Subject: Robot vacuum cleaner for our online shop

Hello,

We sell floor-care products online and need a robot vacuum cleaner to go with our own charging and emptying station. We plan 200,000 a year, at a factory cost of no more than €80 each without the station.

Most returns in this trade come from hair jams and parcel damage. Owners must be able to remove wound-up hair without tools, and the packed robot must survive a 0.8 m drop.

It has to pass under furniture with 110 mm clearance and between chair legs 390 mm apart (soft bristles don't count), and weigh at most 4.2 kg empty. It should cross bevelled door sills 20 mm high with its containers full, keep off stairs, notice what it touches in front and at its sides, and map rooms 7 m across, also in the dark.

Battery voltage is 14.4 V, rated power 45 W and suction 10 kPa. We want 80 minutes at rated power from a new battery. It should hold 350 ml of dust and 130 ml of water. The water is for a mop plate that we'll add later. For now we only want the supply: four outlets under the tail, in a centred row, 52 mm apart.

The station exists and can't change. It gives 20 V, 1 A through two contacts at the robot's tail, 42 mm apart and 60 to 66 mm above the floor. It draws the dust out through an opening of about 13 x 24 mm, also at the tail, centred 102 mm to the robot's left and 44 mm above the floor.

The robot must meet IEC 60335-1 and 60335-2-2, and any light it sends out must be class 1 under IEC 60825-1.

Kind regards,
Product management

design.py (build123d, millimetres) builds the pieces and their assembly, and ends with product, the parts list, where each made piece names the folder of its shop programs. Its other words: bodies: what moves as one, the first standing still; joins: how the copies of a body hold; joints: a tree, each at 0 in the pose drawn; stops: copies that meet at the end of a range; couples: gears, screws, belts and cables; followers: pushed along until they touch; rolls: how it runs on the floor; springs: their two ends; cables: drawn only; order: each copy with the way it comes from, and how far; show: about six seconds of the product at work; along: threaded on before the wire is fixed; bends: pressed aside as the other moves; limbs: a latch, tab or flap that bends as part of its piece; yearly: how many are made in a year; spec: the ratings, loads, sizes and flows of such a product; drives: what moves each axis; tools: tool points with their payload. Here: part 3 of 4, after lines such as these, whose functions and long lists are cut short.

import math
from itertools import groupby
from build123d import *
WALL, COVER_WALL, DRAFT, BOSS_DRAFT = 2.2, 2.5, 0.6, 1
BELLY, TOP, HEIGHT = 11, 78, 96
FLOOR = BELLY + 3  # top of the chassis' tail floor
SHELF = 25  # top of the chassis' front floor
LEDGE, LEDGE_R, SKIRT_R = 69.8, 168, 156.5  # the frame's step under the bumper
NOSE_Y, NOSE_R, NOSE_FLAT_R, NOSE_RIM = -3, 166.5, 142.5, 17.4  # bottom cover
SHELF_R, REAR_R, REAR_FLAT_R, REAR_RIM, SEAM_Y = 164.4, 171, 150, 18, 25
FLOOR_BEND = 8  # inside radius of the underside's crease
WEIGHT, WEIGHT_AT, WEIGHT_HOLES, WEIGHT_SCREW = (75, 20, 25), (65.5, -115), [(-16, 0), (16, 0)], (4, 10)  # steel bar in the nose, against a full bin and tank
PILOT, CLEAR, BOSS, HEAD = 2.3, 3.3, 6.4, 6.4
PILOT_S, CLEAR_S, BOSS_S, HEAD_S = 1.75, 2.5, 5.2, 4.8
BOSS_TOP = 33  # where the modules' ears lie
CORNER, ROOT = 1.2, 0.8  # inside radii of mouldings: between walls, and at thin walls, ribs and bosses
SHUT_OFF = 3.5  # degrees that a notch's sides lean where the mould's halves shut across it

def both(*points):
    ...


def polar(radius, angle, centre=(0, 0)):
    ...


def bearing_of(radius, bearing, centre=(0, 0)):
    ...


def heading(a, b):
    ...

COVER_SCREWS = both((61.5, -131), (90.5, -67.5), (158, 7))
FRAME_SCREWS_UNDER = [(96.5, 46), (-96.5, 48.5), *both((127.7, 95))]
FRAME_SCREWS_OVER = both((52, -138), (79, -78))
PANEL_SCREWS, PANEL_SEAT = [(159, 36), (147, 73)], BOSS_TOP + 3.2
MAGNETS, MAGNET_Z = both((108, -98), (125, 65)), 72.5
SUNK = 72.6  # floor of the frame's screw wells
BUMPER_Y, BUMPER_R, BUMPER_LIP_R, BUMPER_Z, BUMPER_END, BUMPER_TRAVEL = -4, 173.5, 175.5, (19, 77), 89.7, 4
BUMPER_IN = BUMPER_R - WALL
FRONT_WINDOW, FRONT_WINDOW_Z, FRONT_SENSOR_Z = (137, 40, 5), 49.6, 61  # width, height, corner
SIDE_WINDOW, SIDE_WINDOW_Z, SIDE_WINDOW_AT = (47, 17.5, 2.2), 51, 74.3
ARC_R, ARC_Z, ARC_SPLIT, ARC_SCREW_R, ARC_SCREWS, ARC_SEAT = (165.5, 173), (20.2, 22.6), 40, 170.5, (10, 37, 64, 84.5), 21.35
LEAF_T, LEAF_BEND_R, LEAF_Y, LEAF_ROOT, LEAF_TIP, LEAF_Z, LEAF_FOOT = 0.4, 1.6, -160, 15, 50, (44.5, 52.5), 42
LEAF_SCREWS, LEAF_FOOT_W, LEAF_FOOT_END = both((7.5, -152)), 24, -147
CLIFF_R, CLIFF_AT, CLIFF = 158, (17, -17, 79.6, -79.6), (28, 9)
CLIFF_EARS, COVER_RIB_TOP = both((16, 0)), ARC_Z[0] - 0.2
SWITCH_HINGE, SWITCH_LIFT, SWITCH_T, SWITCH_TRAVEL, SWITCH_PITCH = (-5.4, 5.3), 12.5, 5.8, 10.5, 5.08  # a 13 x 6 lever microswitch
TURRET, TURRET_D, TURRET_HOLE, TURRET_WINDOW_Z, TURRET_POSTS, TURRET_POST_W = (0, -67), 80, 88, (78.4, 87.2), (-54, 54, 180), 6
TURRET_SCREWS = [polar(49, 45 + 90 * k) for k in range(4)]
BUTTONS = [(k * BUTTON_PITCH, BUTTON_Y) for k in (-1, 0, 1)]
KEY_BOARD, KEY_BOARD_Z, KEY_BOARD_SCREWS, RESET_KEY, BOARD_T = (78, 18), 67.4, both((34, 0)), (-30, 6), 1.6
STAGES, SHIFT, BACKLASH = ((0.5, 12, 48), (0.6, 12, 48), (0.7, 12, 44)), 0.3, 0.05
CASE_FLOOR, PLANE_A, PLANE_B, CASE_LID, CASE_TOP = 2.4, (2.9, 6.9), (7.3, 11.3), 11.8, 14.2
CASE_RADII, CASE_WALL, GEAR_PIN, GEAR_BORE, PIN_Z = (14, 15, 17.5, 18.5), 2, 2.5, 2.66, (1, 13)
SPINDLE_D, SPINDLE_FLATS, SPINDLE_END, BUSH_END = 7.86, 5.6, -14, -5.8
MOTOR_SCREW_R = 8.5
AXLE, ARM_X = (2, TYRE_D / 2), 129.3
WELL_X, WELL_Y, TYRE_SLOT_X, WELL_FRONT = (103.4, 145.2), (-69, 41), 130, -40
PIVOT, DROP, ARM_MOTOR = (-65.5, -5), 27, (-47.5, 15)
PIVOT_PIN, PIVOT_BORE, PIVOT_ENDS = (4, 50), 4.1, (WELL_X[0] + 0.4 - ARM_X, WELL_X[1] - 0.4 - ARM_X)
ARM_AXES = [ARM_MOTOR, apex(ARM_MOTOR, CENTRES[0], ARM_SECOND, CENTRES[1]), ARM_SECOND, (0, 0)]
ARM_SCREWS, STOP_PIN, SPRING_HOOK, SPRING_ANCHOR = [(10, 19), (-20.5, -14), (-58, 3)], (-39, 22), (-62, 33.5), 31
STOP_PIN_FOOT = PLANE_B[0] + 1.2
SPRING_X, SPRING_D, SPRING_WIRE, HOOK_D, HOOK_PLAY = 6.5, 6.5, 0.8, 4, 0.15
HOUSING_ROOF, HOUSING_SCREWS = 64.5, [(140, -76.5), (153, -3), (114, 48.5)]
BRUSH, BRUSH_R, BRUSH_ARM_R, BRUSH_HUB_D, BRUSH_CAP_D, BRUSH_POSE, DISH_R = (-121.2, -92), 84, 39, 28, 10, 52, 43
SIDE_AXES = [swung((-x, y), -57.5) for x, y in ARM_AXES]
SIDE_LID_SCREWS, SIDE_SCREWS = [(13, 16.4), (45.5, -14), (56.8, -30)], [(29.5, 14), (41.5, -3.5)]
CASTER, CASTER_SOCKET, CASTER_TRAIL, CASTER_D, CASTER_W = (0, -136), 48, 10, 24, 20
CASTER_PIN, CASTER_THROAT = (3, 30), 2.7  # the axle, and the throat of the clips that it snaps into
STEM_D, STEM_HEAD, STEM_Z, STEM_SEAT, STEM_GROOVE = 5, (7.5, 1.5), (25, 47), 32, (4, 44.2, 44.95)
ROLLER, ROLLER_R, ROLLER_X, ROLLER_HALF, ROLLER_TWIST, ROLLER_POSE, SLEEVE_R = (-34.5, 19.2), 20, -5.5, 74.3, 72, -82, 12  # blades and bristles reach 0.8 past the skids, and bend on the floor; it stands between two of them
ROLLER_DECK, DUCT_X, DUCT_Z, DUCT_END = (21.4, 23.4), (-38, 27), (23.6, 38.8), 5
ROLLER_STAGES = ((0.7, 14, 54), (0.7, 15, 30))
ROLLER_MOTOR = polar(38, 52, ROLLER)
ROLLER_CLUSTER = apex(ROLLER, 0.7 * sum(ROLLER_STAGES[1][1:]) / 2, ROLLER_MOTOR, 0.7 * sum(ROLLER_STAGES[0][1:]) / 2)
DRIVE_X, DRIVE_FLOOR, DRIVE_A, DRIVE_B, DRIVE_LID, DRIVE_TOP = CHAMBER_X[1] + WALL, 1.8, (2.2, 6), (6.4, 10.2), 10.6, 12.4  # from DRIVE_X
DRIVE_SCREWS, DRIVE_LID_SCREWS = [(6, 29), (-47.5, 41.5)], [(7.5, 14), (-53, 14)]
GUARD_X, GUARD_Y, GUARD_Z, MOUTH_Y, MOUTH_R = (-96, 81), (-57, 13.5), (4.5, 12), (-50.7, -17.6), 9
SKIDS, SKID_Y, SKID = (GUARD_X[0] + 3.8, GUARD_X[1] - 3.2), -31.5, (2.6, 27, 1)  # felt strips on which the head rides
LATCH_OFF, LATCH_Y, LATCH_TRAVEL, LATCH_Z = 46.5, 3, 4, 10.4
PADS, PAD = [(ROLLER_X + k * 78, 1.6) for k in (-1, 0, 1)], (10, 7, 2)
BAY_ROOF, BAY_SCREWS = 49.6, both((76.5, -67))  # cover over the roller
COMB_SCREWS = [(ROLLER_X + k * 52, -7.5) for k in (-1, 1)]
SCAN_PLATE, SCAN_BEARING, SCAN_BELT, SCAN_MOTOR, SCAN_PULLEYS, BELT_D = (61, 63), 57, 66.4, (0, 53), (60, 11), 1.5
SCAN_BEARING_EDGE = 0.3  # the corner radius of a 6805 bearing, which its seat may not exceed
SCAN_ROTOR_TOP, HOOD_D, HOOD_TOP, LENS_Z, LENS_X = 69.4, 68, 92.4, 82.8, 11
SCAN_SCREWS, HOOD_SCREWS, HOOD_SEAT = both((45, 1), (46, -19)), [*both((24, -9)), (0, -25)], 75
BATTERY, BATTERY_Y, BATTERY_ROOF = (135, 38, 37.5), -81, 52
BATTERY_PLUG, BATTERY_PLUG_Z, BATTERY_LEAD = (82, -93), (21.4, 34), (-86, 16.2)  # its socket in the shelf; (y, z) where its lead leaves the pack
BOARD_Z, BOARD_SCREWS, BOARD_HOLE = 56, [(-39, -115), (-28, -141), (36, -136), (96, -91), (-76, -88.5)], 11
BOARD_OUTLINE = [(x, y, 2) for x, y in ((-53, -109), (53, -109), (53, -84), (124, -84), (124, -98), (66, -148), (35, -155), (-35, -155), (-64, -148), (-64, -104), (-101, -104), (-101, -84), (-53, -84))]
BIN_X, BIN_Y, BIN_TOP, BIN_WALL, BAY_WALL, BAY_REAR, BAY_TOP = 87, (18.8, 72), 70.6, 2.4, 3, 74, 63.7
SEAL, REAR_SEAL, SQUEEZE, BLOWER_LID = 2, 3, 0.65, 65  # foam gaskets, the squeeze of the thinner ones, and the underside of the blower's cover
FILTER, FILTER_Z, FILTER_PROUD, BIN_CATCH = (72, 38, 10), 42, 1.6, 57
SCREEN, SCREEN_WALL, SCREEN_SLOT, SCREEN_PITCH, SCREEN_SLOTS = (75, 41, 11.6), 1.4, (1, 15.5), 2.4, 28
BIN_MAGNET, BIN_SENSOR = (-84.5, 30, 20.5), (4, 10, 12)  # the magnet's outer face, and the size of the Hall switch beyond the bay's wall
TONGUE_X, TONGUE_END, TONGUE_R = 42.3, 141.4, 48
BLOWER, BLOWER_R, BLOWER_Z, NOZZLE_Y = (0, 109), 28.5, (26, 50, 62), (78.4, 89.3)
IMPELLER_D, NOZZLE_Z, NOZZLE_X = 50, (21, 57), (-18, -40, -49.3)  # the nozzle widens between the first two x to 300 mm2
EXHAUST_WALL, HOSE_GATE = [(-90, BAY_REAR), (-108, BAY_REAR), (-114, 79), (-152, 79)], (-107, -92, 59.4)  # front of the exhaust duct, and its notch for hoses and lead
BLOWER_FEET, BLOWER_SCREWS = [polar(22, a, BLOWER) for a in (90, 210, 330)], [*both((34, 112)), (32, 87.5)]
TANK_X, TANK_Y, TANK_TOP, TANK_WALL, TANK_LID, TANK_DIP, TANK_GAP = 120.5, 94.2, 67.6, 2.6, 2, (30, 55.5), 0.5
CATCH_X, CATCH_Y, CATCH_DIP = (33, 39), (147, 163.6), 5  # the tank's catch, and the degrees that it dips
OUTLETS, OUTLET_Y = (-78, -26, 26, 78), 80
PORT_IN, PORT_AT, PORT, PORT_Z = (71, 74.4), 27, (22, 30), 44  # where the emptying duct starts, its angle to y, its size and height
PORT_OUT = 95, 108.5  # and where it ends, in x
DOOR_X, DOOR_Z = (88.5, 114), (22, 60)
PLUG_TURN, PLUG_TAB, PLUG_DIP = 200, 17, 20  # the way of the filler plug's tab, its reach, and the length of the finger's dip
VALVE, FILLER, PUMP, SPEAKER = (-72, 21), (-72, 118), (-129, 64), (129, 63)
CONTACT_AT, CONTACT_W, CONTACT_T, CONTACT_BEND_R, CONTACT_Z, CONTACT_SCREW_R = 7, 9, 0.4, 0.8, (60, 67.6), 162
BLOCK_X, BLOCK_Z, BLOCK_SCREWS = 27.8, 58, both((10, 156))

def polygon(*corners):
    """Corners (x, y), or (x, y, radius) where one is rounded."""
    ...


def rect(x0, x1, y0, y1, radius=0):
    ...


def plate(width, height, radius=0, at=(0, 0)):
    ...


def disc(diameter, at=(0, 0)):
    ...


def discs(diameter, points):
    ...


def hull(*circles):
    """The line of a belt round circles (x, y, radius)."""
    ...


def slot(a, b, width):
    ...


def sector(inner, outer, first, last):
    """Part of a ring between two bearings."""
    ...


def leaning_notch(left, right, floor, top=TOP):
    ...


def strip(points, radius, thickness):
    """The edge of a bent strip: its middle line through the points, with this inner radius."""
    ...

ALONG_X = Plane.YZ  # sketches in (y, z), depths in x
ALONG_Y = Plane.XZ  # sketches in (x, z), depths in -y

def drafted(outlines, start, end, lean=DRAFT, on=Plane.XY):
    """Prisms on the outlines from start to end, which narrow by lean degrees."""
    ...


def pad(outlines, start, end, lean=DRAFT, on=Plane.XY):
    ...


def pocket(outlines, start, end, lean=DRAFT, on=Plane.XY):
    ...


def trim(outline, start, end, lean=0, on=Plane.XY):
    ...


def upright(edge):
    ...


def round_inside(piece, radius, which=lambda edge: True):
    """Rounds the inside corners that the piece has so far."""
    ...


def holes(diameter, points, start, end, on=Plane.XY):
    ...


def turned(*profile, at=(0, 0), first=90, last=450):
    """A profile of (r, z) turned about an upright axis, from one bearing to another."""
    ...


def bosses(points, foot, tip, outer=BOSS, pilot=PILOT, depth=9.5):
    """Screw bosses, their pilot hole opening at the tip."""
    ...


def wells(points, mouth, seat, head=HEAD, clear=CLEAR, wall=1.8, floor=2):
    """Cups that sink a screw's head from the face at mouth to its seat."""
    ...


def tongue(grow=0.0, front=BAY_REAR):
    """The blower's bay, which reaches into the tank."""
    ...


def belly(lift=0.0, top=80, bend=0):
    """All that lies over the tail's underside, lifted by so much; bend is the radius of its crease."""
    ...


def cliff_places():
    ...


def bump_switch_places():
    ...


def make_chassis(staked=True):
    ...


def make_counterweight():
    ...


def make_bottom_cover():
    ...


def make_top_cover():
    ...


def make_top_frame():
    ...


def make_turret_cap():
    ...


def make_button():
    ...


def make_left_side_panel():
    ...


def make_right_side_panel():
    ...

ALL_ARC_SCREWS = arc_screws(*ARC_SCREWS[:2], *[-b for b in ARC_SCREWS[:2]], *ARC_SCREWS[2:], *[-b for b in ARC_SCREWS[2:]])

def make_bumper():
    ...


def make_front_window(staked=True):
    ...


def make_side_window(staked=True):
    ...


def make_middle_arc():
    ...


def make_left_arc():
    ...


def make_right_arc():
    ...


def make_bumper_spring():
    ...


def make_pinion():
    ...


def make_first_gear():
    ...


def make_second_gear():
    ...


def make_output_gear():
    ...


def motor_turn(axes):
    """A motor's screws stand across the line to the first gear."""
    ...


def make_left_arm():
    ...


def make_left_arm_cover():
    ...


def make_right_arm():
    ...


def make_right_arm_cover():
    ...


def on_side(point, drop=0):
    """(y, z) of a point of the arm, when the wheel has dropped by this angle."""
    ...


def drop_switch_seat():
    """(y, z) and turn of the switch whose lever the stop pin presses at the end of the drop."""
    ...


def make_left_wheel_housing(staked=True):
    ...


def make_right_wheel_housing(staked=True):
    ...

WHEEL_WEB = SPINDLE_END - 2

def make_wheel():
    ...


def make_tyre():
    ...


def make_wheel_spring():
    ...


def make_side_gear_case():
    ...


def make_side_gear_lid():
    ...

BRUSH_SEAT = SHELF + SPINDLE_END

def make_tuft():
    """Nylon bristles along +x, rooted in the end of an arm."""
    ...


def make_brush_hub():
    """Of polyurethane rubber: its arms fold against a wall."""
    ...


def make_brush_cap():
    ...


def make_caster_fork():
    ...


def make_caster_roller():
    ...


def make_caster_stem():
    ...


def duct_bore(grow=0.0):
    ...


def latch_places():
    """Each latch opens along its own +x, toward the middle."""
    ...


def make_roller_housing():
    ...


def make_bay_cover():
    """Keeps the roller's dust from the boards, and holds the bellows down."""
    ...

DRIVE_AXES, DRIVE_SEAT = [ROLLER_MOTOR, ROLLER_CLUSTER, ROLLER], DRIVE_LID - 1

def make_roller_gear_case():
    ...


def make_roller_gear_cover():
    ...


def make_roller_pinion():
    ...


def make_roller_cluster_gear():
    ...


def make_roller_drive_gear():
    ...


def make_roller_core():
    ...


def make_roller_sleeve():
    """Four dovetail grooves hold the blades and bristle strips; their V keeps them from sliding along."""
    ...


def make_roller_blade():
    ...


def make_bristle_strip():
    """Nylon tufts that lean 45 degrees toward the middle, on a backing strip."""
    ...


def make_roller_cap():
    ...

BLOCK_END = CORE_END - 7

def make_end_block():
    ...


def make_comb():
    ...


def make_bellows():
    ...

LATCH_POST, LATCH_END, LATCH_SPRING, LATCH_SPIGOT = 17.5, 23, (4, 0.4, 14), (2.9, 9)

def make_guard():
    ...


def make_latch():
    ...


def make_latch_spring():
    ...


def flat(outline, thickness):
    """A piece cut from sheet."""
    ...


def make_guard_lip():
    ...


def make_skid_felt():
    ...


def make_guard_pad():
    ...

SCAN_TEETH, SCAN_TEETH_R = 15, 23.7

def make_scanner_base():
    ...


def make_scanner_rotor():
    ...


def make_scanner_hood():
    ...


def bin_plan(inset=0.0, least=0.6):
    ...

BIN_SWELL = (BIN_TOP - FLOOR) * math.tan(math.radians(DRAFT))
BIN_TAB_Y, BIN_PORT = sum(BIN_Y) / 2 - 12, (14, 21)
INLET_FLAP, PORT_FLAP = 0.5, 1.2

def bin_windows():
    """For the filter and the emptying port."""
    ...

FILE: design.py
def make_bin():
    with BuildPart() as tub:
        pad(bin_plan(), FLOOR, BIN_TOP, -DRAFT)
        chamfer(tub.edges().group_by(Axis.Z)[0], 1)
        pocket(bin_plan(BIN_WALL, CORNER + 0.3), FLOOR + BIN_WALL, BIN_TOP, -DRAFT)
        round_inside(tub, CORNER)
        pad([plate(2, 10, 0, (s * (BIN_X + 0.7), BIN_TAB_Y)) for s in (1, -1)], BIN_CATCH, BIN_CATCH + 2.4, 0)
        floor, back, (x, y, z) = FLOOR + BIN_WALL, BIN_Y[1] - BIN_WALL + 0.6, BIN_MAGNET
        pad([rect(s * (SCREEN[0] / 2 + 0.1), s * (SCREEN[0] / 2 + 1.7), back - 3, back) for s in (1, -1)], floor, FILTER_Z)  # locate the screen
        pad([rect(s * 24, s * 25.6, back - 5, back) for s in (1, -1)], floor, FILTER_Z - SCREEN[1] / 2 - 0.05)
        pad(rect(x - 1, x + 4.7, y - 4.7, y + 4.7), floor, z + 2)  # cradle of the magnet that tells the robot that the bin is in
        pocket(hull((y, z, 3.05), (y, z + 10, 3.2)), x - 0.05, x + 3.05, 0, ALONG_X)
        pocket(duct_bore(), -BIN_Y[0] + 1, -BIN_Y[0] - 3, 0, ALONG_Y)
        pocket(bin_windows(), -BIN_Y[1] + 3, -BIN_Y[1] - 1, 0, ALONG_Y)
    return tub.part


def make_filter_screen():
    """Keeps hair and grit from the filter, which comes out on its clean side; in the frame of the bin's rear face."""
    (width, height, depth), seat = SCREEN, FILTER[2] - FILTER_PROUD
    columns = [(k - (SCREEN_SLOTS - 1) / 2) * SCREEN_PITCH for k in range(SCREEN_SLOTS)]
    with BuildPart() as screen:
        pad(plate(width, height, 2, (0, FILTER_Z)), BIN_WALL + 0.02, depth)
        pocket(plate(width - 2 * SCREEN_WALL, height - 2 * SCREEN_WALL, 0.6, (0, FILTER_Z)), BIN_WALL, depth - SCREEN_WALL)
        pad(plate(width - SCREEN_WALL, 1.4, 0, (0, FILTER_Z)), depth - SCREEN_WALL, seat)  # the filter stops on this rib
        pocket([plate(*SCREEN_SLOT, 0, (x, FILTER_Z + s * (SCREEN_SLOT[1] / 2 + 1.5))) for x in columns for s in (1, -1)], seat, depth, 0)
    return screen.part


BIN_LID_Z, BIN_TAB_X, BIN_GRIP_Y = BIN_TOP + SEAL - SQUEEZE, BIN_X + 1.9, sum(BIN_Y) / 2 - 2


def bin_grips(grow=0.0):
    return [plate(44 + 2 * grow, 13 + 2 * grow, 4 + grow, (0, BIN_GRIP_Y + s * 10)) for s in (1, -1)]


def barb_window(side):
    """The room over a barb, which opens through the lid."""
    plan = lambda inner, outer, half: rect(side * (BIN_TAB_X + inner), side * (BIN_TAB_X + outer), BIN_TAB_Y - half, BIN_TAB_Y + half)
    return drafted(plan(-0.95, 2, 3.25), BIN_CATCH - 0.05, TOP, -SHUT_OFF)[0] & drafted(plan(-5, 0.2, 8), BIN_CATCH - 0.05, TOP, -DRAFT)[0]


def make_bin_lid():
    low, high, middle, tab = BIN_LID_Z, BIN_LID_Z + BIN_WALL, BIN_GRIP_Y, BIN_TAB_X
    with BuildPart() as lid:
        pad([bin_plan(-BIN_SWELL), plate(2 * tab + 3.6, 12, 0, (0, BIN_TAB_Y))], low, high, 0)
        pad([rect(-80, 80, y, y + 1.4) for y in (BIN_Y[0] + 3.8, BIN_Y[1] - 5.2)], low, low - 8)  # keep it straight on the seal
        for s in (1, -1):
            pad(rect(s * tab, s * (tab + 1.8), BIN_TAB_Y - 6, BIN_TAB_Y + 6), low, BIN_CATCH - 3.2)
            pad(polygon((s * (tab + 0.5), BIN_CATCH - 0.05), (s * (tab - 0.9), BIN_CATCH - 0.05), (s * (tab - 0.9), BIN_CATCH - 0.9), (s * (tab + 0.5), BIN_CATCH - 3.2)), -BIN_TAB_Y - 3.2, -BIN_TAB_Y + 3.2, 0, ALONG_Y)
            add(barb_window(s), mode=Mode.SUBTRACT)
        pad(plate(47.6, 36.6, 5.8, (0, middle)), low, low - 9)  # two finger wells and the bar between them
        pocket(bin_grips(), high, low - 7.2)
        pocket(plate(44, 3.4, 0, (0, middle)), low - 9, low)
        round_inside(lid, ROOT, lambda edge: abs((edge @ 0.5).X) < 30 and abs((edge @ 0.5).Y - middle) < 19 and not upright(edge) and edge.length > 20)
    return lid.part


def make_bin_seal():
    return flat(bin_plan(-BIN_SWELL) - bin_plan(3.6), SEAL)


def make_bin_gasket():
    outline = rect(-FILTER[0] / 2 - 6, BIN_X - 2, FILTER_Z - 24, FILTER_Z + 24, 2)
    return flat(outline - plate(FILTER[0] + 0.4, FILTER[1] + 0.4, 1, (0, FILTER_Z)) - plate(20, 26, 2, (PORT_IN[0], PORT_Z)), REAR_SEAL)


def make_bin_flap():
    """Suction holds it shut; the station draws it open about its edge at -x, until it lies along the duct's wall."""
    return flat(plate(BIN_PORT[0] + 4.8, BIN_PORT[1] + 3, 2, (PORT_IN[0] + 0.1, PORT_Z)), PORT_FLAP)


def make_inlet_gasket():
    return flat(duct_bore(6) - duct_bore(), SEAL)


def make_inlet_flap():
    """Hangs inside the bin by its upper edge: air opens it, and dust can't fall back."""
    return flat(rect(DUCT_X[0] - 2, DUCT_X[1] + 2, DUCT_Z[0] - 2, DUCT_Z[1] + 5, 2), INLET_FLAP)


LID_FRONT, LINTEL_X = BAY_REAR + 0.6, FILTER[0] / 2 - 1.6


def exhaust_roof():
    """Plan of the duct from the blower to the vents, with a notch for the frame's post."""
    (post_x, post_y), rear, side = FRAME_SCREWS_UNDER[3], TANK_Y - TANK_GAP - 0.5, -TANK_X - 3.7
    (_, _), (knee, _), (jog, front), _ = EXHAUST_WALL
    return polygon((0, LID_FRONT), (0, rear), (-TANK_X, rear), (-TANK_X, post_y - 4.7), (post_x - 4.6, post_y - 4.7), (post_x - 4.6, post_y + 4.6), (side, post_y + 4.6),
                   (side, 110), (side - 2.5, 110), (-139, 94), (-148, front + 0.6), (jog, front + 0.6), (knee, LID_FRONT))


def blower_lid_plan():
    """Covers the blower's bay, the plug of the channel and the exhaust duct."""
    return tongue(-0.5, LID_FRONT) + rect(0, CHANNEL_X + CHANNEL_FOAM + 0.5, LID_FRONT, TANK_Y - TANK_GAP - 0.5) + exhaust_roof()


def make_blower_cover():
    top = TANK_TOP - 0.1
    with BuildPart() as cover:
        pad(blower_lid_plan(), BLOWER_LID, top, 0)
        pad(rect(-LINTEL_X, LINTEL_X, LID_FRONT, LID_FRONT + 1.9), BLOWER_LID, FILTER_Z + 17)  # lintel of the filter's window
        wells(BLOWER_SCREWS, top, BOSS_TOP + 2, HEAD - 0.2, wall=1.5)
    return cover.part


def make_blower_gasket():
    """Seals the cover on the walls and plugs, and lines the exhaust duct's roof."""
    inside = tongue(-3.2, LID_FRONT + 3.4) + rect(-LINTEL_X, LINTEL_X, 0, LID_FRONT + 4)
    return flat(blower_lid_plan() - inside, SEAL)


def make_blower_mount():
    with BuildPart() as mount:
        add(turned((0, -5), (1.7, -5), (2.05, -4.4), (2.05, 0), (4.4, 0), (4.2, 4), (1.5, 4), (1.5, 1), (0, 1)))
    return mount.part


def make_blower_pad():
    return flat(disc(36) - disc(16), 4)


CHANNEL_Y, CHANNEL_FOAM, RAIL = (BAY_REAR + BAY_WALL, TANK_Y - TANK_GAP - BAY_WALL), 6, (5.4, 3.4)
CHANNEL_X, EXHAUST_X, BLOWER_LEAD = 42, -63, (83.8, 62.3)  # the last: (y, z) where the blower's lead lies in the foam, under the gasket


def channel_plug(squeeze=2.4):
    """Fills the channel behind the bin, over the water rail; in (y, z)."""
    front, rear = CHANNEL_Y[0] - squeeze, CHANNEL_Y[1] + squeeze
    return polygon((front, FLOOR + RAIL[1]), (OUTLET_Y + RAIL[0] / 2, FLOOR + RAIL[1]), (OUTLET_Y + RAIL[0] / 2, FLOOR), (CHANNEL_Y[1] - 0.5, FLOOR), (rear, FLOOR + squeeze + 0.5), (rear, BAY_TOP), (front, BAY_TOP))


def make_channel_foam():
    return flat(channel_plug(), CHANNEL_FOAM)


def lead_notch():
    y, z = BLOWER_LEAD
    return rect(y - 1.3, y + 1.3, z - 0.7, BAY_TOP + 1)


def make_blower_collar():
    return flat(channel_plug(1.3) - rect(*NOZZLE_Y, *NOZZLE_Z, 1) - lead_notch(), CHANNEL_FOAM)


def make_exhaust_filter():
    """Open-cell foam, which quietens the air; the bin's filter has taken the dust."""
    return flat(channel_plug() - lead_notch(), CHANNEL_FOAM)


RAIL_INLET, ELBOW_L = (OUTLETS[0] - 6, OUTLET_Y), 9.5
RAIL_ENDS = RAIL_INLET, (OUTLETS[-1], OUTLET_Y)


def make_water_rail():
    (width, height), ends = RAIL, RAIL_ENDS
    with BuildPart() as rail:
        pad(slot(*ends, width), FLOOR, FLOOR + height)
        chamfer(rail.faces().sort_by(Axis.Z)[0].edges(), ROOT)  # clears the root of the bay's wall
        pad(disc(3.6, RAIL_INLET), FLOOR + height, FLOOR + height + 6)
        pocket(slot(*ends, width - 2.8), FLOOR, FLOOR + height - 1.4, 0)
        holes(1.5, [RAIL_INLET], FLOOR, FLOOR + 12)
    return rail.part


# ---------------------------------------------------------------- tank and charging contacts
def tank_plan(inset=0.0):
    """The tank's outline at its rim."""
    with BuildSketch() as sketch:
        add(disc(2 * (REAR_R - inset)))
        add(rect(-TANK_X - 0.5 + inset, TANK_X + 0.5 - inset, TANK_Y - 0.5 + inset, 200), mode=Mode.INTERSECT)
        add(tongue(inset), mode=Mode.SUBTRACT)
    return sketch.face()


def tank_skin(inset, low=BELLY, high=TANK_TOP):
    return turned((0, low), *[(REAR_R - inset - (TANK_TOP - z) * math.tan(math.radians(DRAFT)), z) for z in (low, high)], (0, high), first=0, last=360)


def door_outline(grow=0.0):
    return rect(DOOR_X[0] - grow, DOOR_X[1] + grow, DOOR_Z[0] - grow, DOOR_Z[1] + grow, 2 + grow)


def emptying_port():
    return rect(*PORT_OUT, PORT_Z - 12, PORT_Z + 12, 2)


def dip_notch():
    """Passes under the charging contacts."""
    return leaning_notch(-TANK_DIP[0], *TANK_DIP)


def duct_notch():
    return leaning_notch(PORT_IN[0] - 2.4, PORT_IN[0] + 24, PORT_Z - PORT[1] / 2 - 0.45)


def make_tank():
    thick = TANK_WALL
    with BuildPart() as tank:
        add(drafted(tank_plan(), TANK_TOP, BELLY)[0] & belly())
        add(drafted(tank_plan(thick), TANK_TOP, BELLY)[0] & belly(thick, bend=FLOOR_BEND), mode=Mode.SUBTRACT)
        # the water lies in the right wing, behind a wall that leaves the vents dry
        wing = lambda inset: disc(2 * (162.3 - inset)) & rect(-200, -34 - inset, 0, 200)
        add(drafted((wing(0) - wing(2.8)) & tank_plan(0.9) & rect(-200, 0, 100, 200), BELLY, TANK_TOP)[0] & belly(1))
        round_inside(tank, CORNER + 0.3, upright)
        round_inside(tank, CORNER)
        add(drafted(rect(-29, 29, 157, 175) & disc(2 * REAR_R - 2), BELLY, 20.6)[0] & belly(1))
        pocket(rect(-27, 27, 159, 180, 2), BELLY, 18.6)  # finger recess
        pocket([sector(165.4, 167.6, 199.5 + 4.1 * k, 202.9 + 4.1 * k) for k in range(6)], BELLY, 22, 0)  # vents
        pocket(dip_notch(), -120, -180, 0, ALONG_Y)
        pocket(duct_notch(), -TANK_Y + 2, -TANK_Y - 4, 0, ALONG_Y)
        holes(8, [VALVE], -TANK_Y + 2, -TANK_Y - 4, ALONG_Y)
        # emptying port and the recess for its door
        pocket(emptying_port(), -122, -150, 0, ALONG_Y)
        add(drafted(door_outline(0.4), -122, -150, 0, ALONG_Y)[0] - tank_skin(1), mode=Mode.SUBTRACT)
    return tank.part


def make_emptying_door():
    with BuildPart() as door:
        add(tank_skin(0) - tank_skin(0.97))
        trim(door_outline(), -122, -150, 0, ALONG_Y)
    return door.part


def duct_place():
    return Pos(*PORT_IN) * Rot(0, 0, -PORT_AT)


def make_emptying_duct():
    with BuildPart() as duct:
        pad(plate(*PORT, 4, (0, PORT_Z)), 8, -75, -DRAFT, ALONG_Y)
        pocket(plate(PORT[0] - 3.2, PORT[1] - 3.2, 2.4, (0, PORT_Z)), 8, -75, -DRAFT, ALONG_Y)
        add(duct_place().inverse() * (tank_skin(TANK_WALL + 0.05) & drafted(rect(0, 200, PORT_IN[1], 200), 0, 70, 0)[0]), mode=Mode.INTERSECT)
    return duct.part


def make_tank_lid():
    top, (dip_x, dip_z), rails = TANK_TOP + TANK_LID, TANK_DIP, [(TANK_X - 1, TANK_X + 2.8), (TONGUE_X - 6, TONGUE_X + 2)]
    with BuildPart() as lid:
        pad([tank_plan(), *[rect(s * a, s * b, TANK_Y + 2, TANK_Y + 18) for a, b in rails for s in (1, -1)]], TANK_TOP, top, 0)
        pad([rect(s * (dip_x + 1), s * (TONGUE_X + 2), TANK_Y + 10, TONGUE_END - 7) for s in (1, -1)], TANK_TOP, top, 0)  # rest on the blower's cover as far back as the tank's weight lies
        mouth = tank_plan(TANK_WALL + 0.1)
        mouth = mouth.fillet_2d(CORNER + 0.3, [corner for corner in mouth.vertices() if abs(corner.X) > 100])
        lip = (mouth - tank_plan(TANK_WALL + 1.4)) & (rect(48, 130, 0, 200) + rect(-130, -48, 0, 104))
        pad(lip, TANK_TOP, TANK_TOP - 1.5, 0)  # locates the lid for its weld
        # a channel passes under the charging contacts
        add(drafted(leaning_notch(-dip_x + 0.1, dip_x - 0.1, dip_z, TANK_TOP), -120, -180, 0, ALONG_Y)[0] & drafted(tank_plan(), TANK_TOP, dip_z - 1)[0])
        pocket(polygon((-dip_x + 2, dip_z + 2), (dip_x - 2, dip_z + 2), (dip_x - 1.6, top), (-dip_x + 1.6, top)), -120, -180, 0, ALONG_Y)
        # filler, and a tongue that clicks behind the frame's rim
        dip = FILLER, polar(PLUG_DIP, PLUG_TURN, FILLER)
        pad(slot(*dip, 19.6), top - 5, top - 1, -DRAFT)
        pocket(slot(*dip, 16), top - 3, top + 1, -DRAFT)
        holes(10, [FILLER], top - 3, top - 5)
        root, tip = CATCH_Y
        pocket(rect(CATCH_X[0] - 1.2, CATCH_X[1] + 1.2, root, tip + 1.2) - rect(*CATCH_X, root - 1, tip), TANK_TOP, top, 0)
        pad(polygon((tip - 6.5, top), (tip - 3, top + 1.1), (tip - 2, top + 1.1), (tip, top)), *CATCH_X, 0, ALONG_X)  # a ramp of 29 degrees lets go at a pull of 10 to 20 N
    return lid.part


def make_tank_plug():
    with BuildPart() as plug:
        add(turned((0, 2.6), (7.4, 2.6, 0.8), (7.4, 0), (5.25, 0), (5.25, -2), (5.5, -2.4), (4.4, -4), (3.4, -4), (3.4, 0.6), (0, 0.6)))
        pad(rect(5, PLUG_TAB, -4.5, 4.5, 2), 1.2, 2.6, 0)  # a fingertip lifts it by this tab
        holes(0.8, [(0, 0)], 0.6, 2.6)  # lets air in as the pump draws water
    return plug.part


def make_pump_sleeve():
    foot = PUMP_Z[0]
    with BuildPart() as sleeve:
        add(turned((7, foot - 1), (11.1, foot - 1), (11.4, foot), (11.5, foot + 7), (10.2, foot + 7), (9.95, foot + 6.4), (9.85, foot), (7, foot)))
    return sleeve.part


CONTACT_R = REAR_R - 0.2  # the contact's middle


def contact_places():
    return [Rot(0, 0, side * CONTACT_AT) for side in (1, -1)]

def make_contact_block():
    plan = lambda inset: rect(-BLOCK_X + inset, BLOCK_X - inset, 149 + inset, 200) & disc(2 * (REAR_R - 0.5 - inset))
    screws, seat = [bearing_of(CONTACT_SCREW_R, 180 + s * CONTACT_AT) for s in (1, -1)], CONTACT_Z[1] - CONTACT_T
    with BuildPart() as block:
        pad(plan(0), LEDGE - 0.2, BLOCK_Z)
        pocket(plan(1.8), LEDGE - 0.2, BLOCK_Z + 1.8)
        round_inside(block, CORNER, upright)
        round_inside(block, ROOT)
        pocket([place * rect(-CONTACT_W / 2 - 0.2, CONTACT_W / 2 + 0.2, 165, 175) for place in contact_places()], LEDGE, seat - 0.8, 0)
        pocket([rect(-4.1, 4.1, 165, 175), rect(-4, 4, 145, 152)], LEDGE, BLOCK_Z + 1.8)
        bosses(screws, BLOCK_Z + 1, seat, BOSS_S, PILOT_S, 7)
        bosses(BLOCK_SCREWS, BLOCK_Z + 1, SUNK - 2, depth=10.5)
    return block.part


def make_charging_contact():
    middle = CONTACT_Z[1] - CONTACT_T / 2
    with BuildPart() as contact:
        pad(strip([(CONTACT_SCREW_R - 4.5, middle), (CONTACT_R, middle), (CONTACT_R, CONTACT_Z[0])], CONTACT_BEND_R, CONTACT_T), -CONTACT_W / 2, CONTACT_W / 2, 0, ALONG_X)
        holes(CLEAR_S, [(0, CONTACT_SCREW_R)], middle - 1, middle + 1)
    return contact.part


# ---------------------------------------------------------------- boards
BOARD_POSTS = FRAME_SCREWS_OVER[:2]


def make_main_board():
    return flat(polygon(*BOARD_OUTLINE) - discs(3.2, BOARD_SCREWS) - discs(BOARD_HOLE, BOARD_POSTS), BOARD_T)


def make_button_board():
    return flat(plate(*KEY_BOARD) - discs(2.4, KEY_BOARD_SCREWS), BOARD_T)


def make_battery_pad():
    return flat(plate(90, 16, 2), 1.5)


# ---------------------------------------------------------------- bought parts
def make_screw(diameter, length, head, height, point=True):
    """A pan head screw with a cross recess; the shank points to -z."""
    tip = [(0.1 * diameter, -length), (diameter / 2, 0.8 * diameter - length)] if point else [(0.38 * diameter, -length), (diameter / 2, 0.12 * diameter - length)]
    with BuildPart() as screw:
        add(turned((0, -length), *tip, (diameter / 2, 0), (head / 2, 0), (head / 2, 0.5 * height), (0.32 * head, height), (0, height)))
        pocket([plate(0.9 * diameter, 0.22 * diameter), plate(0.22 * diameter, 0.9 * diameter)], height, 0.45 * height, 0)
    return screw.part


def make_pin(diameter, length):
    with BuildPart() as pin:
        add(turned((0, 0), (0.4 * diameter, 0), (diameter / 2, diameter / 10), (diameter / 2, length - diameter / 10), (0.4 * diameter, length), (0, length)))
    return pin.part


def make_ring(bore, outside, width, edge_radius=0):
    with BuildPart() as ring:
        pad(disc(outside) - disc(bore) if bore else disc(outside), 0, width, 0)
        if edge_radius:
            fillet(ring.edges().filter_by(GeomType.CIRCLE).group_by(SortBy.RADIUS)[-1], edge_radius)
    return ring.part


def make_e_clip():
    with BuildPart() as clip:
        pad(disc(9) - disc(4) - polygon((0, -1.65), (5, -2.2), (5, 2.2), (0, 1.65)), 0, 0.7, 0)
    return clip.part


def make_motor(diameter, length, boss, shaft, screws, thread, tabs):
    """A can motor; its front face lies on z = 0, and its shaft points to +z."""
    with BuildPart() as motor:
        add(turned((0, boss[1]), (boss[0] / 2, boss[1]), (boss[0] / 2, 0), (diameter / 2, 0, 0.9), (diameter / 2, 2.5 - length), (diameter / 2 - 0.5, 2.5 - length), (diameter / 2 - 0.5, -length), (0, -length)))
        holes(shaft + 0.04, [(0, 0)], boss[1], -boss[1] - 1 if tabs else -length)
        holes(thread, both((screws, 0)), 0, -4)
        if tabs:
            pad([plate(0.4, 2.4, 0, at) for at in both((diameter / 3, 0))], -length, -length - tabs, 0)
            pad(disc(boss[0]), -length, -length - tabs / 2, 0)
    return motor.part


def make_shaft(diameter, tail, reach):
    with BuildPart() as shaft:
        add(turned((0, -tail), (diameter / 2, -tail), (diameter / 2, reach - 0.2), (diameter / 2 - 0.2, reach), (0, reach)))
    return shaft.part


WHEEL_MOTOR_L, SIDE_MOTOR_L, ROLLER_MOTOR_L, SCAN_MOTOR_L = 30.8, 19.5, 37.8, 12.3


def make_encoder_board():
    with BuildPart() as board:
        pad(disc(23) - disc(3), -WHEEL_MOTOR_L, -WHEEL_MOTOR_L - 1, 0)
        pad([Rot(0, 0, a) * plate(1.6, 3, 0, (7.6, 0)) for a in (0, 90)], -WHEEL_MOTOR_L - 1, -WHEEL_MOTOR_L - 3, 0)  # Hall sensors
    return board.part


def make_switch_case():
    """A 13 x 6 microswitch, lying on z = 0 with its origin between the holes and its lever at +y."""
    with BuildPart() as case:
        pad(rect(-6.4, 6.4, -1.5, 5, 0.4) - discs(2, both((3.25, 0))), 0, SWITCH_T, 0)
        pad([rect(x - 0.25, x + 0.25, -4, -1.5) for x in (-SWITCH_PITCH, 0, SWITCH_PITCH)], SWITCH_T / 2 - 0.6, SWITCH_T / 2 + 0.6, 0)
        pocket(disc(1.3, SWITCH_HINGE), SWITCH_T / 2 - 1.7, SWITCH_T / 2 + 1.7, 0)
    return case.part


def make_switch_lever():
    with BuildPart() as lever:
        pad(Pos(*SWITCH_HINGE) * Rot(0, 0, SWITCH_LIFT) * (disc(1.2) + rect(0, 10.8, -0.15, 0.15)), SWITCH_T / 2 - 1.6, SWITCH_T / 2 + 1.6, 0)
    return lever.part


def make_key_switch():
    with BuildPart() as body:
        pad(plate(6, 6), 0, 3.5, 0)
        pad([plate(9, 0.7, 0, (0, y)) for y in (2.25, -2.25)], 0, 0.3, 0)
        holes(3.6, [(0, 0)], 3.5, 1.75)
    return body.part


def make_key_plunger():
    with BuildPart() as plunger:
        pad(disc(3.5), 2, 4.3, 0)
        pad(plate(2.4, 2.4), 4.3, 7.3, 0)
    return plunger.part


def make_cliff_sensor():
    slope, under = (NOSE_RIM - BELLY) / (NOSE_R - NOSE_FLAT_R), SHELF - WALL
    face = lambda y: BELLY + 0.3 + (CLIFF_R - y - NOSE_FLAT_R) * slope
    with BuildPart() as sensor:
        pad(plate(*CLIFF, 1.5), BELLY, under, 0)
        pad(plate(22.04, 6.04), under, SHELF + 2, 0)
        pad(slot(*CLIFF_EARS, 4), COVER_RIB_TOP, under, 0)
        trim(polygon((-6, face(-6)), (6, face(6)), (6, 30), (-6, 30)), -20, 20, 0, ALONG_X)
    return sensor.part


def make_obstacle_sensor():
    """An infrared emitter and receiver on a small board; it looks along -y, from behind a window."""
    with BuildPart() as sensor:
        pad(plate(20, 9, 1) - discs(2, both((7, 0))), BUMPER_IN - 5.5, BUMPER_IN - 3, 0, ALONG_Y)
        pad(discs(3.6, both((2.6, 0))), BUMPER_IN - 3, BUMPER_IN - 0.5, 0, ALONG_Y)
    return sensor.part


def make_bin_sensor():
    with BuildPart() as sensor:
        pad(plate(*BIN_SENSOR[:2], 0.5), 0, BIN_SENSOR[2], 0)
    return sensor.part


def make_beacon_receiver():
    with BuildPart() as sensor:
        pad(rect(-4, 4, 163.5, REAR_R - 0.8, 1), BLOCK_Z + 1.8, BLOCK_Z + 9, 0)
    return sensor.part


def make_range_module():
    with BuildPart() as module:
        pad(rect(-19, 19, -3, 18, 2), SCAN_ROTOR_TOP, HOOD_TOP - 3.5, 0)
        pad(discs(8, both((LENS_X, LENS_Z))), -18, -27.5, 0, ALONG_Y)
        holes(2, both((15, 8)), SCAN_ROTOR_TOP, SCAN_ROTOR_TOP + 4)
    return module.part


def make_link_board():
    low = SCAN_BEARING - 1.85
    with BuildPart() as board:
        pad(slot((0, 0), (0, -24), 3.8), low, low + 1, 0)
        pad(rect(-8, 8, -33, -21, 1), low, SCAN_PLATE[0], 0)
        pad(disc(3), low + 1, SCAN_BEARING + 0.2, 0)
    return board.part


def make_angle_sensor():
    with BuildPart() as sensor:
        pad(plate(5.94, 3.94, 0, (SCAN_TEETH_R, 0)), SCAN_PLATE[1] + 1.3, SCAN_ROTOR_TOP + 1, 0)
        pocket(plate(2.6, 6, 0, (SCAN_TEETH_R, 0)), SCAN_PLATE[1], SCAN_PLATE[1] + 3.2, 0)
    return sensor.part


def make_scanner_belt():
    loop = hull((0, 0, SCAN_PULLEYS[0] / 2), (*SCAN_MOTOR, SCAN_PULLEYS[1] / 2)).outer_wire()
    run = loop.edges().filter_by(GeomType.LINE)[0]
    with BuildPart() as belt:
        sweep(Plane(run @ 0, z_dir=run % 0) * disc(BELT_D), path=loop)
    return belt.part


def make_battery():
    with BuildPart() as pack:
        pad(plate(*BATTERY[1:], 9.3, (0, BATTERY[2] / 2)), -BATTERY[0] / 2, BATTERY[0] / 2, 0, ALONG_X)
    return pack.part


def make_battery_connector():
    """A socket that snaps into the shelf, with the battery's plug in it from below."""
    (low, high), under = BATTERY_PLUG_Z, SHELF - WALL - 0.05
    with BuildPart() as connector:
        pad(plate(10, 6), low, high, 0)
        pad(plate(13, 9), SHELF, SHELF + 1.2, 0)
        pad(polygon((-5.6, under), (-5, low), (5, low), (5.6, under)), -2, 2, 0, ALONG_Y)
    return connector.part


def make_blower():
    low, high, top = BLOWER_Z
    stations = list(zip((0, *NOZZLE_X), ((low, high), (low, high), NOZZLE_Z, NOZZLE_Z)))
    nozzle = lambda inset: polygon(*[(x - inset, z + inset) for x, (z, _) in stations], *[(x - inset, z - inset) for x, (_, z) in stations[::-1]])
    with BuildPart() as blower:
        pad(disc(2 * BLOWER_R, BLOWER), low, high, 0)
        pad(disc(40, BLOWER), high, top, 0)
        pad(nozzle(0), -NOZZLE_Y[0], -NOZZLE_Y[1], 0, ALONG_Y)
        pad(discs(3, BLOWER_FEET), low, low - 2.8, 0)
        pocket(disc(2 * BLOWER_R - 3, BLOWER), low + 1.5, high - 1.5, 0)
        pocket(nozzle(1), -NOZZLE_Y[0] - 1, -NOZZLE_Y[1] + 1, 0, ALONG_Y)
        holes(24, [BLOWER], low, low + 2)
        holes(3.06, [BLOWER], high - 2, top - 2)
    return blower.part


def make_impeller():
    low, high, top = BLOWER_Z
    with BuildPart() as impeller:
        pad(disc(IMPELLER_D), high - 3.4, high - 1.7, 0)
        pad(disc(IMPELLER_D) - disc(24), low + 1.7, low + 2.9, 0)
        pad([Rot(0, 0, 40 * k) * slot((12.8, 0), (19.5, 14), 1) for k in range(9)], low + 2.9, high - 3.4, 0)
        pad(disc(3), high - 1.7, top - 2.1, 0)
    return impeller.part


def filter_body(grow=0.0):
    """Smaller than the bin's window by the squeezed foam band."""
    return plate(*[size + 2 * (grow + SQUEEZE - SEAL) for size in FILTER[:2]], 0.6 + grow, (0, FILTER_Z))


def make_filter():
    """A pleated cassette, in the frame of the bin's rear face; it stands out of it for the fingers."""
    _, height, depth = FILTER
    with BuildPart() as cassette:
        pad(filter_body(), -FILTER_PROUD, depth - FILTER_PROUD, 0)
        pocket([plate(1.6, height - 6, 0, ((k - 12) * 2.7, FILTER_Z)) for k in range(25)], -FILTER_PROUD, depth, 0)
    return cassette.part


def make_filter_seal():
    return flat(filter_body(SEAL) - filter_body(), BIN_WALL)


PUMP_Z = 18, 50


def make_pump():
    with BuildPart() as pump:
        pad(disc(20), *PUMP_Z, 0)
        pad(discs(3.4, both((5, 0))), PUMP_Z[1], PUMP_Z[1] + 5, 0)
        holes(1.6, both((5, 0)), PUMP_Z[1] - 3, PUMP_Z[1] + 5)
    return pump.part


def make_tank_valve():
    """Opens when its spigot enters the elbow; z points into the tank from its front face, and its flange is cemented inside."""
    with BuildPart() as valve:
        add(turned((1, -6), (2.6, -6), (3, -5.4), (3, -0.4), (3.96, -0.4), (3.96, TANK_WALL + 0.06), (6, TANK_WALL + 0.06), (6, 4), (4, 4), (4, 9), (1, 9)))
    return valve.part


def make_water_elbow():
    """Its square flange stands on the floor, which clocks it, and bears on the wall when the tank is pulled."""
    wall = -TANK_GAP - BAY_WALL
    with BuildPart() as elbow:
        pad(disc(9.95), -ELBOW_L, -0.6, 0)
        pad(plate(*[2 * (VALVE[1] - FLOOR)] * 2), wall - 1.5, wall, 0)
        pad(disc(3.6, (0, -7.6)), 0, 9, 0, ALONG_X)
        holes(6, [(0, 0)], -6, 0)
        holes(1.6, [(0, 0)], -8.4, -6)
        holes(1.5, [(0, -7.6)], 0, 9, ALONG_X)
    return elbow.part


def make_speaker():
    with BuildPart() as speaker:
        add(turned((0, -5), (6.75, -5), (6.75, -2.6), (11, -2.6), (12, -1.2), (14, -1.2), (14, 0), (12, 0), (4, -1.6), (0, -0.8)))
    return speaker.part


# ---------------------------------------------------------------- places
def down(points, z, frame=Pos()):
    """Places of screws that are driven toward -z of the frame."""
    return [frame * Pos(*at, z) for at in points]


def up(points, z, frame=Pos()):
    return [place * Rot(180, 0, 0) for place in down(points, z, frame)]


def gear_train(frame, axes, stages, pose=0):
    """Places of the gears, from the motor's pinion to the output, with their teeth in mesh."""
    turns = [pose]
    for (_, small, large), pinion, wheel in zip(stages[::-1], axes[-2::-1], axes[::-1]):
        way = heading(wheel, pinion)
        turns.append(way + 180 + 180 / small - (turns[-1] - way) * large / small)
    return [frame * Pos(*at) * Rot(0, 0, turn % 360) for at, turn in zip(axes, turns[::-1])]


def handed(side, points):
    return [(side * x, y) for x, y in points]


SIDES = (1, -1)
ARMS = [Plane((s * ARM_X, *AXLE), x_dir=(0, s, 0), z_dir=(s, 0, 0)).location for s in SIDES]
SIDE_DRIVE, BRUSH_PLACE = Pos(*BRUSH, SHELF), Pos(*BRUSH) * Rot(0, 0, BRUSH_POSE)
GEAR_CASES = [*[(arm, handed(s, ARM_AXES), 0) for s, arm in zip(SIDES, ARMS)], (SIDE_DRIVE, SIDE_AXES, BRUSH_POSE)]
TRAINS = [gear_train(frame, axes, STAGES, pose) for frame, axes, pose in GEAR_CASES]
WHEEL_MOTORS = [frame * Pos(*axes[0]) * Rot(0, 0, motor_turn(axes)) for frame, axes, _ in GEAR_CASES[:2]]
SIDE_MOTOR = SIDE_DRIVE * Pos(*SIDE_AXES[0], CASE_TOP) * Rot(0, 0, motor_turn(SIDE_AXES)) * Rot(180, 0, 0)
DRIVE, ROLLER_PLACE = ALONG_X.offset(DRIVE_X).location, ALONG_X.location * Pos(*ROLLER, ROLLER_X)
ROLLER_TURNED = ROLLER_PLACE * Rot(0, 0, ROLLER_POSE)
ROLLER_TRAIN = gear_train(DRIVE, DRIVE_AXES, ROLLER_STAGES, ROLLER_POSE)
ROLLER_MOTOR_PLACE = DRIVE * Pos(*ROLLER_MOTOR) * Rot(0, 0, motor_turn(DRIVE_AXES))
SCANNER, BUMPER, CASTER_PLACE = Pos(*TURRET), Pos(0, BUMPER_Y), Pos(*CASTER) * Rot(0, 0, 180)
SCAN_MOTOR_PLACE = SCANNER * Pos(*SCAN_MOTOR, SCAN_PLATE[0])
CASTER_AXLE = ALONG_X.location * Pos(CASTER[1] - CASTER_TRAIL, CASTER_D / 2)
SWITCH_X = WELL_X[1] + WALL
DROP_SWITCHES = [ALONG_X.location * Pos(*drop_switch_seat()[0], x) * Rot(0, 0, drop_switch_seat()[1]) for x in (SWITCH_X, -SWITCH_X - SWITCH_T)]
SWITCHES = DROP_SWITCHES + bump_switch_places()
WHEEL_SPRINGS = [Pos(s * (ARM_X + SPRING_X), *on_side(SPRING_HOOK)) * Pos(0, HOOK_D / 2 + HOOK_PLAY) * Rot(-90, 0, 0) for s in SIDES]
LATCH_SPRINGS = [place * Pos(LATCH_END, 0, LATCH_Z + 1) * Rot(0, 90, 0) for place in latch_places()]
OBSTACLE_SENSORS = [BUMPER * Rot(0, 0, bearing) * Pos(0, 0, z) for bearing, z in ((0, FRONT_SENSOR_Z), (SIDE_WINDOW_AT, SIDE_WINDOW_Z), (-SIDE_WINDOW_AT, SIDE_WINDOW_Z))]
VALVE_PLACE = Plane((VALVE[0], TANK_Y, VALVE[1]), x_dir=(0, 0, 1), z_dir=(0, 1, 0)).location
KEYS = down(BUTTONS, KEY_BOARD_Z + BOARD_T)


if __name__ == "__main__":
    screw, long_screw, small_screw = make_screw(2.9, 9.5, 5.5, 2.41), make_screw(2.9, 16, 5.5, 2.41), make_screw(2.2, 6.5, 4.2, 1.83)
    latch_screw, motor_screw, scanner_motor_screw = make_screw(2.2, 6.5, 7.5, 1.6), make_screw(2.5, 5, 5, 2.1, False), make_screw(2, 4, 4, 1.6, False)
    pinion, first_gear, second_gear, output_gear = make_pinion(), make_first_gear(), make_second_gear(), make_output_gear()
    wheel_motor, wheel_shaft = make_motor(24.4, WHEEL_MOTOR_L, (6.2, 1.5), 2, MOTOR_SCREW_R, 2.5, 0), make_shaft(2, WHEEL_MOTOR_L + 3.8, 10.5)
    encoder_board, encoder_magnet, bush, gear_pin = make_encoder_board(), make_ring(2, 12, 2.2), make_ring(8, 12, 8), make_pin(GEAR_PIN, 12)
    wheel, tyre, wheel_spring, pivot_pin, stop_pin = make_wheel(), make_tyre(), make_wheel_spring(), make_pin(*PIVOT_PIN), make_pin(4, 16)
    switch_case, switch_lever, key_switch, key_plunger, button = make_switch_case(), make_switch_lever(), make_key_switch(), make_key_plunger(), make_button()
    tuft, blade, bristles, latch, latch_spring, guard_pad = make_tuft(), make_roller_blade(), make_bristle_strip(), make_latch(), make_latch_spring(), make_guard_pad()
    side_window, cliff_sensor, obstacle_sensor, magnet = make_side_window(), make_cliff_sensor(), make_obstacle_sensor(), make_ring(0, 6, 3)
    power_coil, blower_mount, contact = make_ring(8, 21.1, 0.8), make_blower_mount(), make_charging_contact()
    skid_felt, weight_screw = make_skid_felt(), make_screw(*WEIGHT_SCREW, 8, 3.1, False)
    assembly = Compound(children=[
        Pos() * make_chassis(),  # Chassis-1
        Pos(*WEIGHT_AT, SHELF) * make_counterweight(),  # Counterweight-1
        *[place * weight_screw for place in up(WEIGHT_HOLES, SHELF - WALL, Pos(*WEIGHT_AT))],  # Weight screw
        Pos() * make_bottom_cover(),  # Bottom cover-1
        *[place * screw for place in up(COVER_SCREWS, SHELF - WALL - 2)],  # Cover screw
        Pos() * make_top_frame(),  # Top frame-1
        *[place * screw for place in down(FRAME_SCREWS_OVER, SUNK) + up(FRAME_SCREWS_UNDER, SHELF - 2)],  # Frame screw
        Pos() * make_top_cover(),  # Top cover-1
        *[place * magnet for place in down(MAGNETS, MAGNET_Z - 3) + down(MAGNETS, MAGNET_Z)],  # Magnet
        SCANNER * make_turret_cap(),  # Turret cap-1
        *[place * screw for place in down(TURRET_SCREWS, SUNK, SCANNER)],  # Turret screw
        Pos() * make_left_side_panel(),  # Left side panel-1
        Pos() * make_right_side_panel(),  # Right side panel-1
        *[place * screw for s in SIDES for place in down(handed(s, PANEL_SCREWS), PANEL_SEAT)],  # Panel screw

        BUMPER * make_bumper(),  # Bumper-1
        BUMPER * make_front_window(),  # Front window-1
        *[BUMPER * Rot(0, 0, s * SIDE_WINDOW_AT) * side_window for s in SIDES],  # Side window
        BUMPER * make_middle_arc(),  # Middle arc-1
        BUMPER * make_left_arc(),  # Left arc-1
        BUMPER * make_right_arc(),  # Right arc-1
        *[place * small_screw for place in up(ALL_ARC_SCREWS, ARC_SEAT, BUMPER)],  # Arc screw
        Pos() * make_bumper_spring(),  # Bumper spring-1
        *[place * small_screw for place in down(LEAF_SCREWS, LEAF_FOOT + LEAF_T)],  # Spring screw
        *[place * obstacle_sensor for place in OBSTACLE_SENSORS],  # Obstacle sensor
        *[place * cliff_sensor for place in cliff_places()],  # Cliff sensor
        *[place * switch_case for place in SWITCHES],  # Microswitch
        *[place * switch_lever for place in SWITCHES],  # Switch lever

        Pos() * make_left_wheel_housing(),  # Left wheel housing-1
        Pos() * make_right_wheel_housing(),  # Right wheel housing-1
        *[place * screw for s in SIDES for place in down(handed(s, HOUSING_SCREWS), BOSS_TOP + WALL)],  # Housing screw
        ARMS[0] * make_left_arm(),  # Left arm-1
        ARMS[1] * make_right_arm(),  # Right arm-1
        ARMS[0] * make_left_arm_cover(),  # Left arm cover-1
        ARMS[1] * make_right_arm_cover(),  # Right arm cover-1
        *[arm * Pos(s * PIVOT[0], PIVOT[1], (sum(WELL_X) - PIVOT_PIN[1]) / 2 - ARM_X) * pivot_pin for s, arm in zip(SIDES, ARMS)],  # Pivot pin
        *[arm * Pos(s * STOP_PIN[0], STOP_PIN[1], STOP_PIN_FOOT) * stop_pin for s, arm in zip(SIDES, ARMS)],  # Stop pin
        *[place * wheel_spring for place in WHEEL_SPRINGS],  # Wheel spring
        *[place * wheel_motor for place in WHEEL_MOTORS],  # Wheel motor
        *[place * wheel_shaft for place in WHEEL_MOTORS],  # Wheel motor shaft
        *[place * encoder_board for place in WHEEL_MOTORS],  # Encoder board
        *[place * Pos(0, 0, -WHEEL_MOTOR_L - 3.8) * encoder_magnet for place in WHEEL_MOTORS],  # Encoder magnet
        *[arm * wheel for arm in ARMS],  # Wheel
        *[arm * tyre for arm in ARMS],  # Tyre
        *[place * screw for arm in ARMS for place in up([(0, 0)], WHEEL_WEB, arm)],  # Wheel screw

        *[train[0] * pinion for train in TRAINS],  # Pinion
        *[train[1] * first_gear for train in TRAINS],  # First gear
        *[train[2] * second_gear for train in TRAINS],  # Second gear
        *[train[3] * output_gear for train in TRAINS],  # Output gear
        *[frame * Pos(0, 0, BUSH_END) * bush for frame, _, _ in GEAR_CASES],  # Spindle bush
        *[place * gear_pin for frame, axes, _ in GEAR_CASES for place in down(axes[1:3], PIN_Z[0], frame)],  # Gear pin
        *[place * small_screw for s, arm in zip(SIDES, ARMS) for place in down(handed(s, ARM_SCREWS), CASE_TOP - 0.9, arm)],  # Arm screw
        *[place * motor_screw for motor in [*WHEEL_MOTORS, SIDE_MOTOR] for place in down(both((MOTOR_SCREW_R, 0)), CASE_FLOOR, motor)],  # Motor screw

        SIDE_DRIVE * make_side_gear_case(),  # Side gear case-1
        SIDE_DRIVE * make_side_gear_lid(),  # Side gear lid-1
        *[place * small_screw for place in down(SIDE_LID_SCREWS, CASE_TOP - 0.9, SIDE_DRIVE)],  # Side lid screw
        *[place * screw for place in down(SIDE_SCREWS, BOSS_TOP + WALL - SHELF, SIDE_DRIVE)],  # Side case screw
        SIDE_MOTOR * make_motor(32, SIDE_MOTOR_L, (6.2, 1.5), 2, MOTOR_SCREW_R, 2.5, 2.5),  # Side motor-1
        SIDE_MOTOR * make_shaft(2, 2.4, 11.5),  # Side motor shaft-1
        BRUSH_PLACE * make_brush_hub(),  # Brush hub-1
        *[BRUSH_PLACE * Rot(0, 0, 120 * k) * tuft for k in range(3)],  # Tuft
        BRUSH_PLACE * Pos(0, 0, BRUSH_SEAT - 2) * Rot(180, 0, 0) * screw,  # Brush screw-1
        BRUSH_PLACE * make_brush_cap(),  # Brush cap-1

        CASTER_PLACE * make_caster_fork(),  # Caster fork-1
        CASTER_PLACE * make_caster_stem(),  # Caster stem-1
        CASTER_PLACE * Pos(0, 0, STEM_GROOVE[1] + 0.02) * make_e_clip(),  # Caster clip-1
        CASTER_AXLE * make_caster_roller(),  # Caster roller-1
        CASTER_AXLE * Pos(0, 0, -CASTER_PIN[1] / 2) * make_pin(*CASTER_PIN),  # Caster pin-1

        Pos() * make_roller_housing(),  # Roller housing-1
        Pos() * make_bellows(),  # Bellows-1
        Pos() * make_bay_cover(),  # Bay cover-1
        *[place * screw for place in down(BAY_SCREWS, BAY_ROOF + COVER_WALL)],  # Bay screw
        Pos() * make_comb(),  # Comb-1
        *[place * small_screw for place in up(COMB_SCREWS, ROLLER_DECK[0] - 2)],  # Comb screw
        DRIVE * make_roller_gear_case(),  # Roller gear case-1
        DRIVE * make_roller_gear_cover(),  # Roller gear cover-1

        *[place * long_screw for place in down(DRIVE_SCREWS, DRIVE_SEAT, DRIVE)],  # Roller case screw
        *[place * small_screw for place in down(DRIVE_LID_SCREWS, DRIVE_TOP, DRIVE)],  # Roller cover screw
        ROLLER_MOTOR_PLACE * make_motor(27.7, ROLLER_MOTOR_L, (10, 2), 2.3, 8, 2.5, 5),  # Roller motor-1
        ROLLER_MOTOR_PLACE * make_shaft(2.3, 2.9, 12),  # Roller motor shaft-1
        *[place * motor_screw for place in down(both((8, 0)), CASE_FLOOR, ROLLER_MOTOR_PLACE)],  # Roller motor screw
        ROLLER_TRAIN[0] * make_roller_pinion(),  # Roller pinion-1
        ROLLER_TRAIN[1] * make_roller_cluster_gear(),  # Roller cluster gear-1
        ROLLER_TRAIN[2] * make_roller_drive_gear(),  # Roller drive gear-1
        DRIVE * Pos(*ROLLER_CLUSTER, PIN_Z[0] - 0.2) * gear_pin,  # Cluster pin-1
        DRIVE * Pos(*ROLLER, -3.4) * make_ring(11, 16, 5),  # Drive bearing outer-1
        DRIVE * Pos(*ROLLER, -3.4) * make_ring(8, 10.6, 5),  # Drive bearing inner-1
        ROLLER_TURNED * make_roller_core(),  # Roller core-1
        ROLLER_TURNED * make_roller_sleeve(),  # Roller sleeve-1
        *[ROLLER_TURNED * Rot(0, 0, turn) * blade for turn in (90, 270)],  # Roller blade
        *[ROLLER_TURNED * Rot(0, 0, turn) * bristles for turn in (0, 180)],  # Bristle strip
        ROLLER_TURNED * make_roller_cap(),  # Roller cap-1
        ROLLER_TURNED * Pos(0, 0, BLOCK_END + 1) * make_pin(3, 12),  # Idle pin-1
        ROLLER_PLACE * Pos(0, 0, BLOCK_END + 0.9) * make_ring(3, 6, 4),  # Idle bush-1
        ROLLER_PLACE * make_end_block(),  # End block-1
        Pos() * make_guard(),  # Guard-1
        Pos(ROLLER_X, MOUTH_Y[1], GUARD_Z[0] - 1) * Rot(90, 0, 0) * make_guard_lip(),  # Guard lip-1
        *[Pos(x, SKID_Y) * skid_felt for x in SKIDS],  # Skid felt
        *[place * guard_pad for place in down(PADS, GUARD_Z[0] - PAD[2])],  # Guard pad
        *[place * latch for place in latch_places()],  # Latch
        *[place * latch_spring for place in LATCH_SPRINGS],  # Latch spring
        *[place * Pos(LATCH_POST, 0, LATCH_Z + 2.2) * latch_screw for place in latch_places()],  # Latch screw

        SCANNER * make_scanner_base(),  # Scanner base-1
        *[place * small_screw for place in down(SCAN_SCREWS, SCAN_PLATE[1], SCANNER)],  # Scanner screw
        SCANNER * Pos(0, 0, SCAN_BEARING) * make_ring(29.2, 37, 7, SCAN_BEARING_EDGE),  # Scanner bearing outer-1
        SCANNER * Pos(0, 0, SCAN_BEARING) * make_ring(25, 28.8, 7),  # Scanner bearing inner-1
        *[SCANNER * Pos(0, 0, SCAN_BEARING + z) * power_coil for z in (-0.8, 0.6)],  # Power coil
        SCANNER * make_link_board(),  # Link board-1
        SCANNER * make_scanner_rotor(),  # Scanner rotor-1
        SCANNER * make_range_module(),  # Range module-1
        SCANNER * make_angle_sensor(),  # Angle sensor-1
        SCANNER * make_scanner_hood(),  # Scanner hood-1
        *[place * small_screw for place in down(HOOD_SCREWS, HOOD_SEAT + 1.8, SCANNER)],  # Hood screw
        SCAN_MOTOR_PLACE * make_motor(24.4, SCAN_MOTOR_L, (6, 1.2), 2, MOTOR_SCREW_R, 2, 2.5),  # Scanner motor-1
        SCAN_MOTOR_PLACE * make_shaft(2, 2.1, 8),  # Scanner motor shaft-1
        *[place * scanner_motor_screw for place in down(both((MOTOR_SCREW_R, 0)), 2, SCAN_MOTOR_PLACE)],  # Scanner motor screw
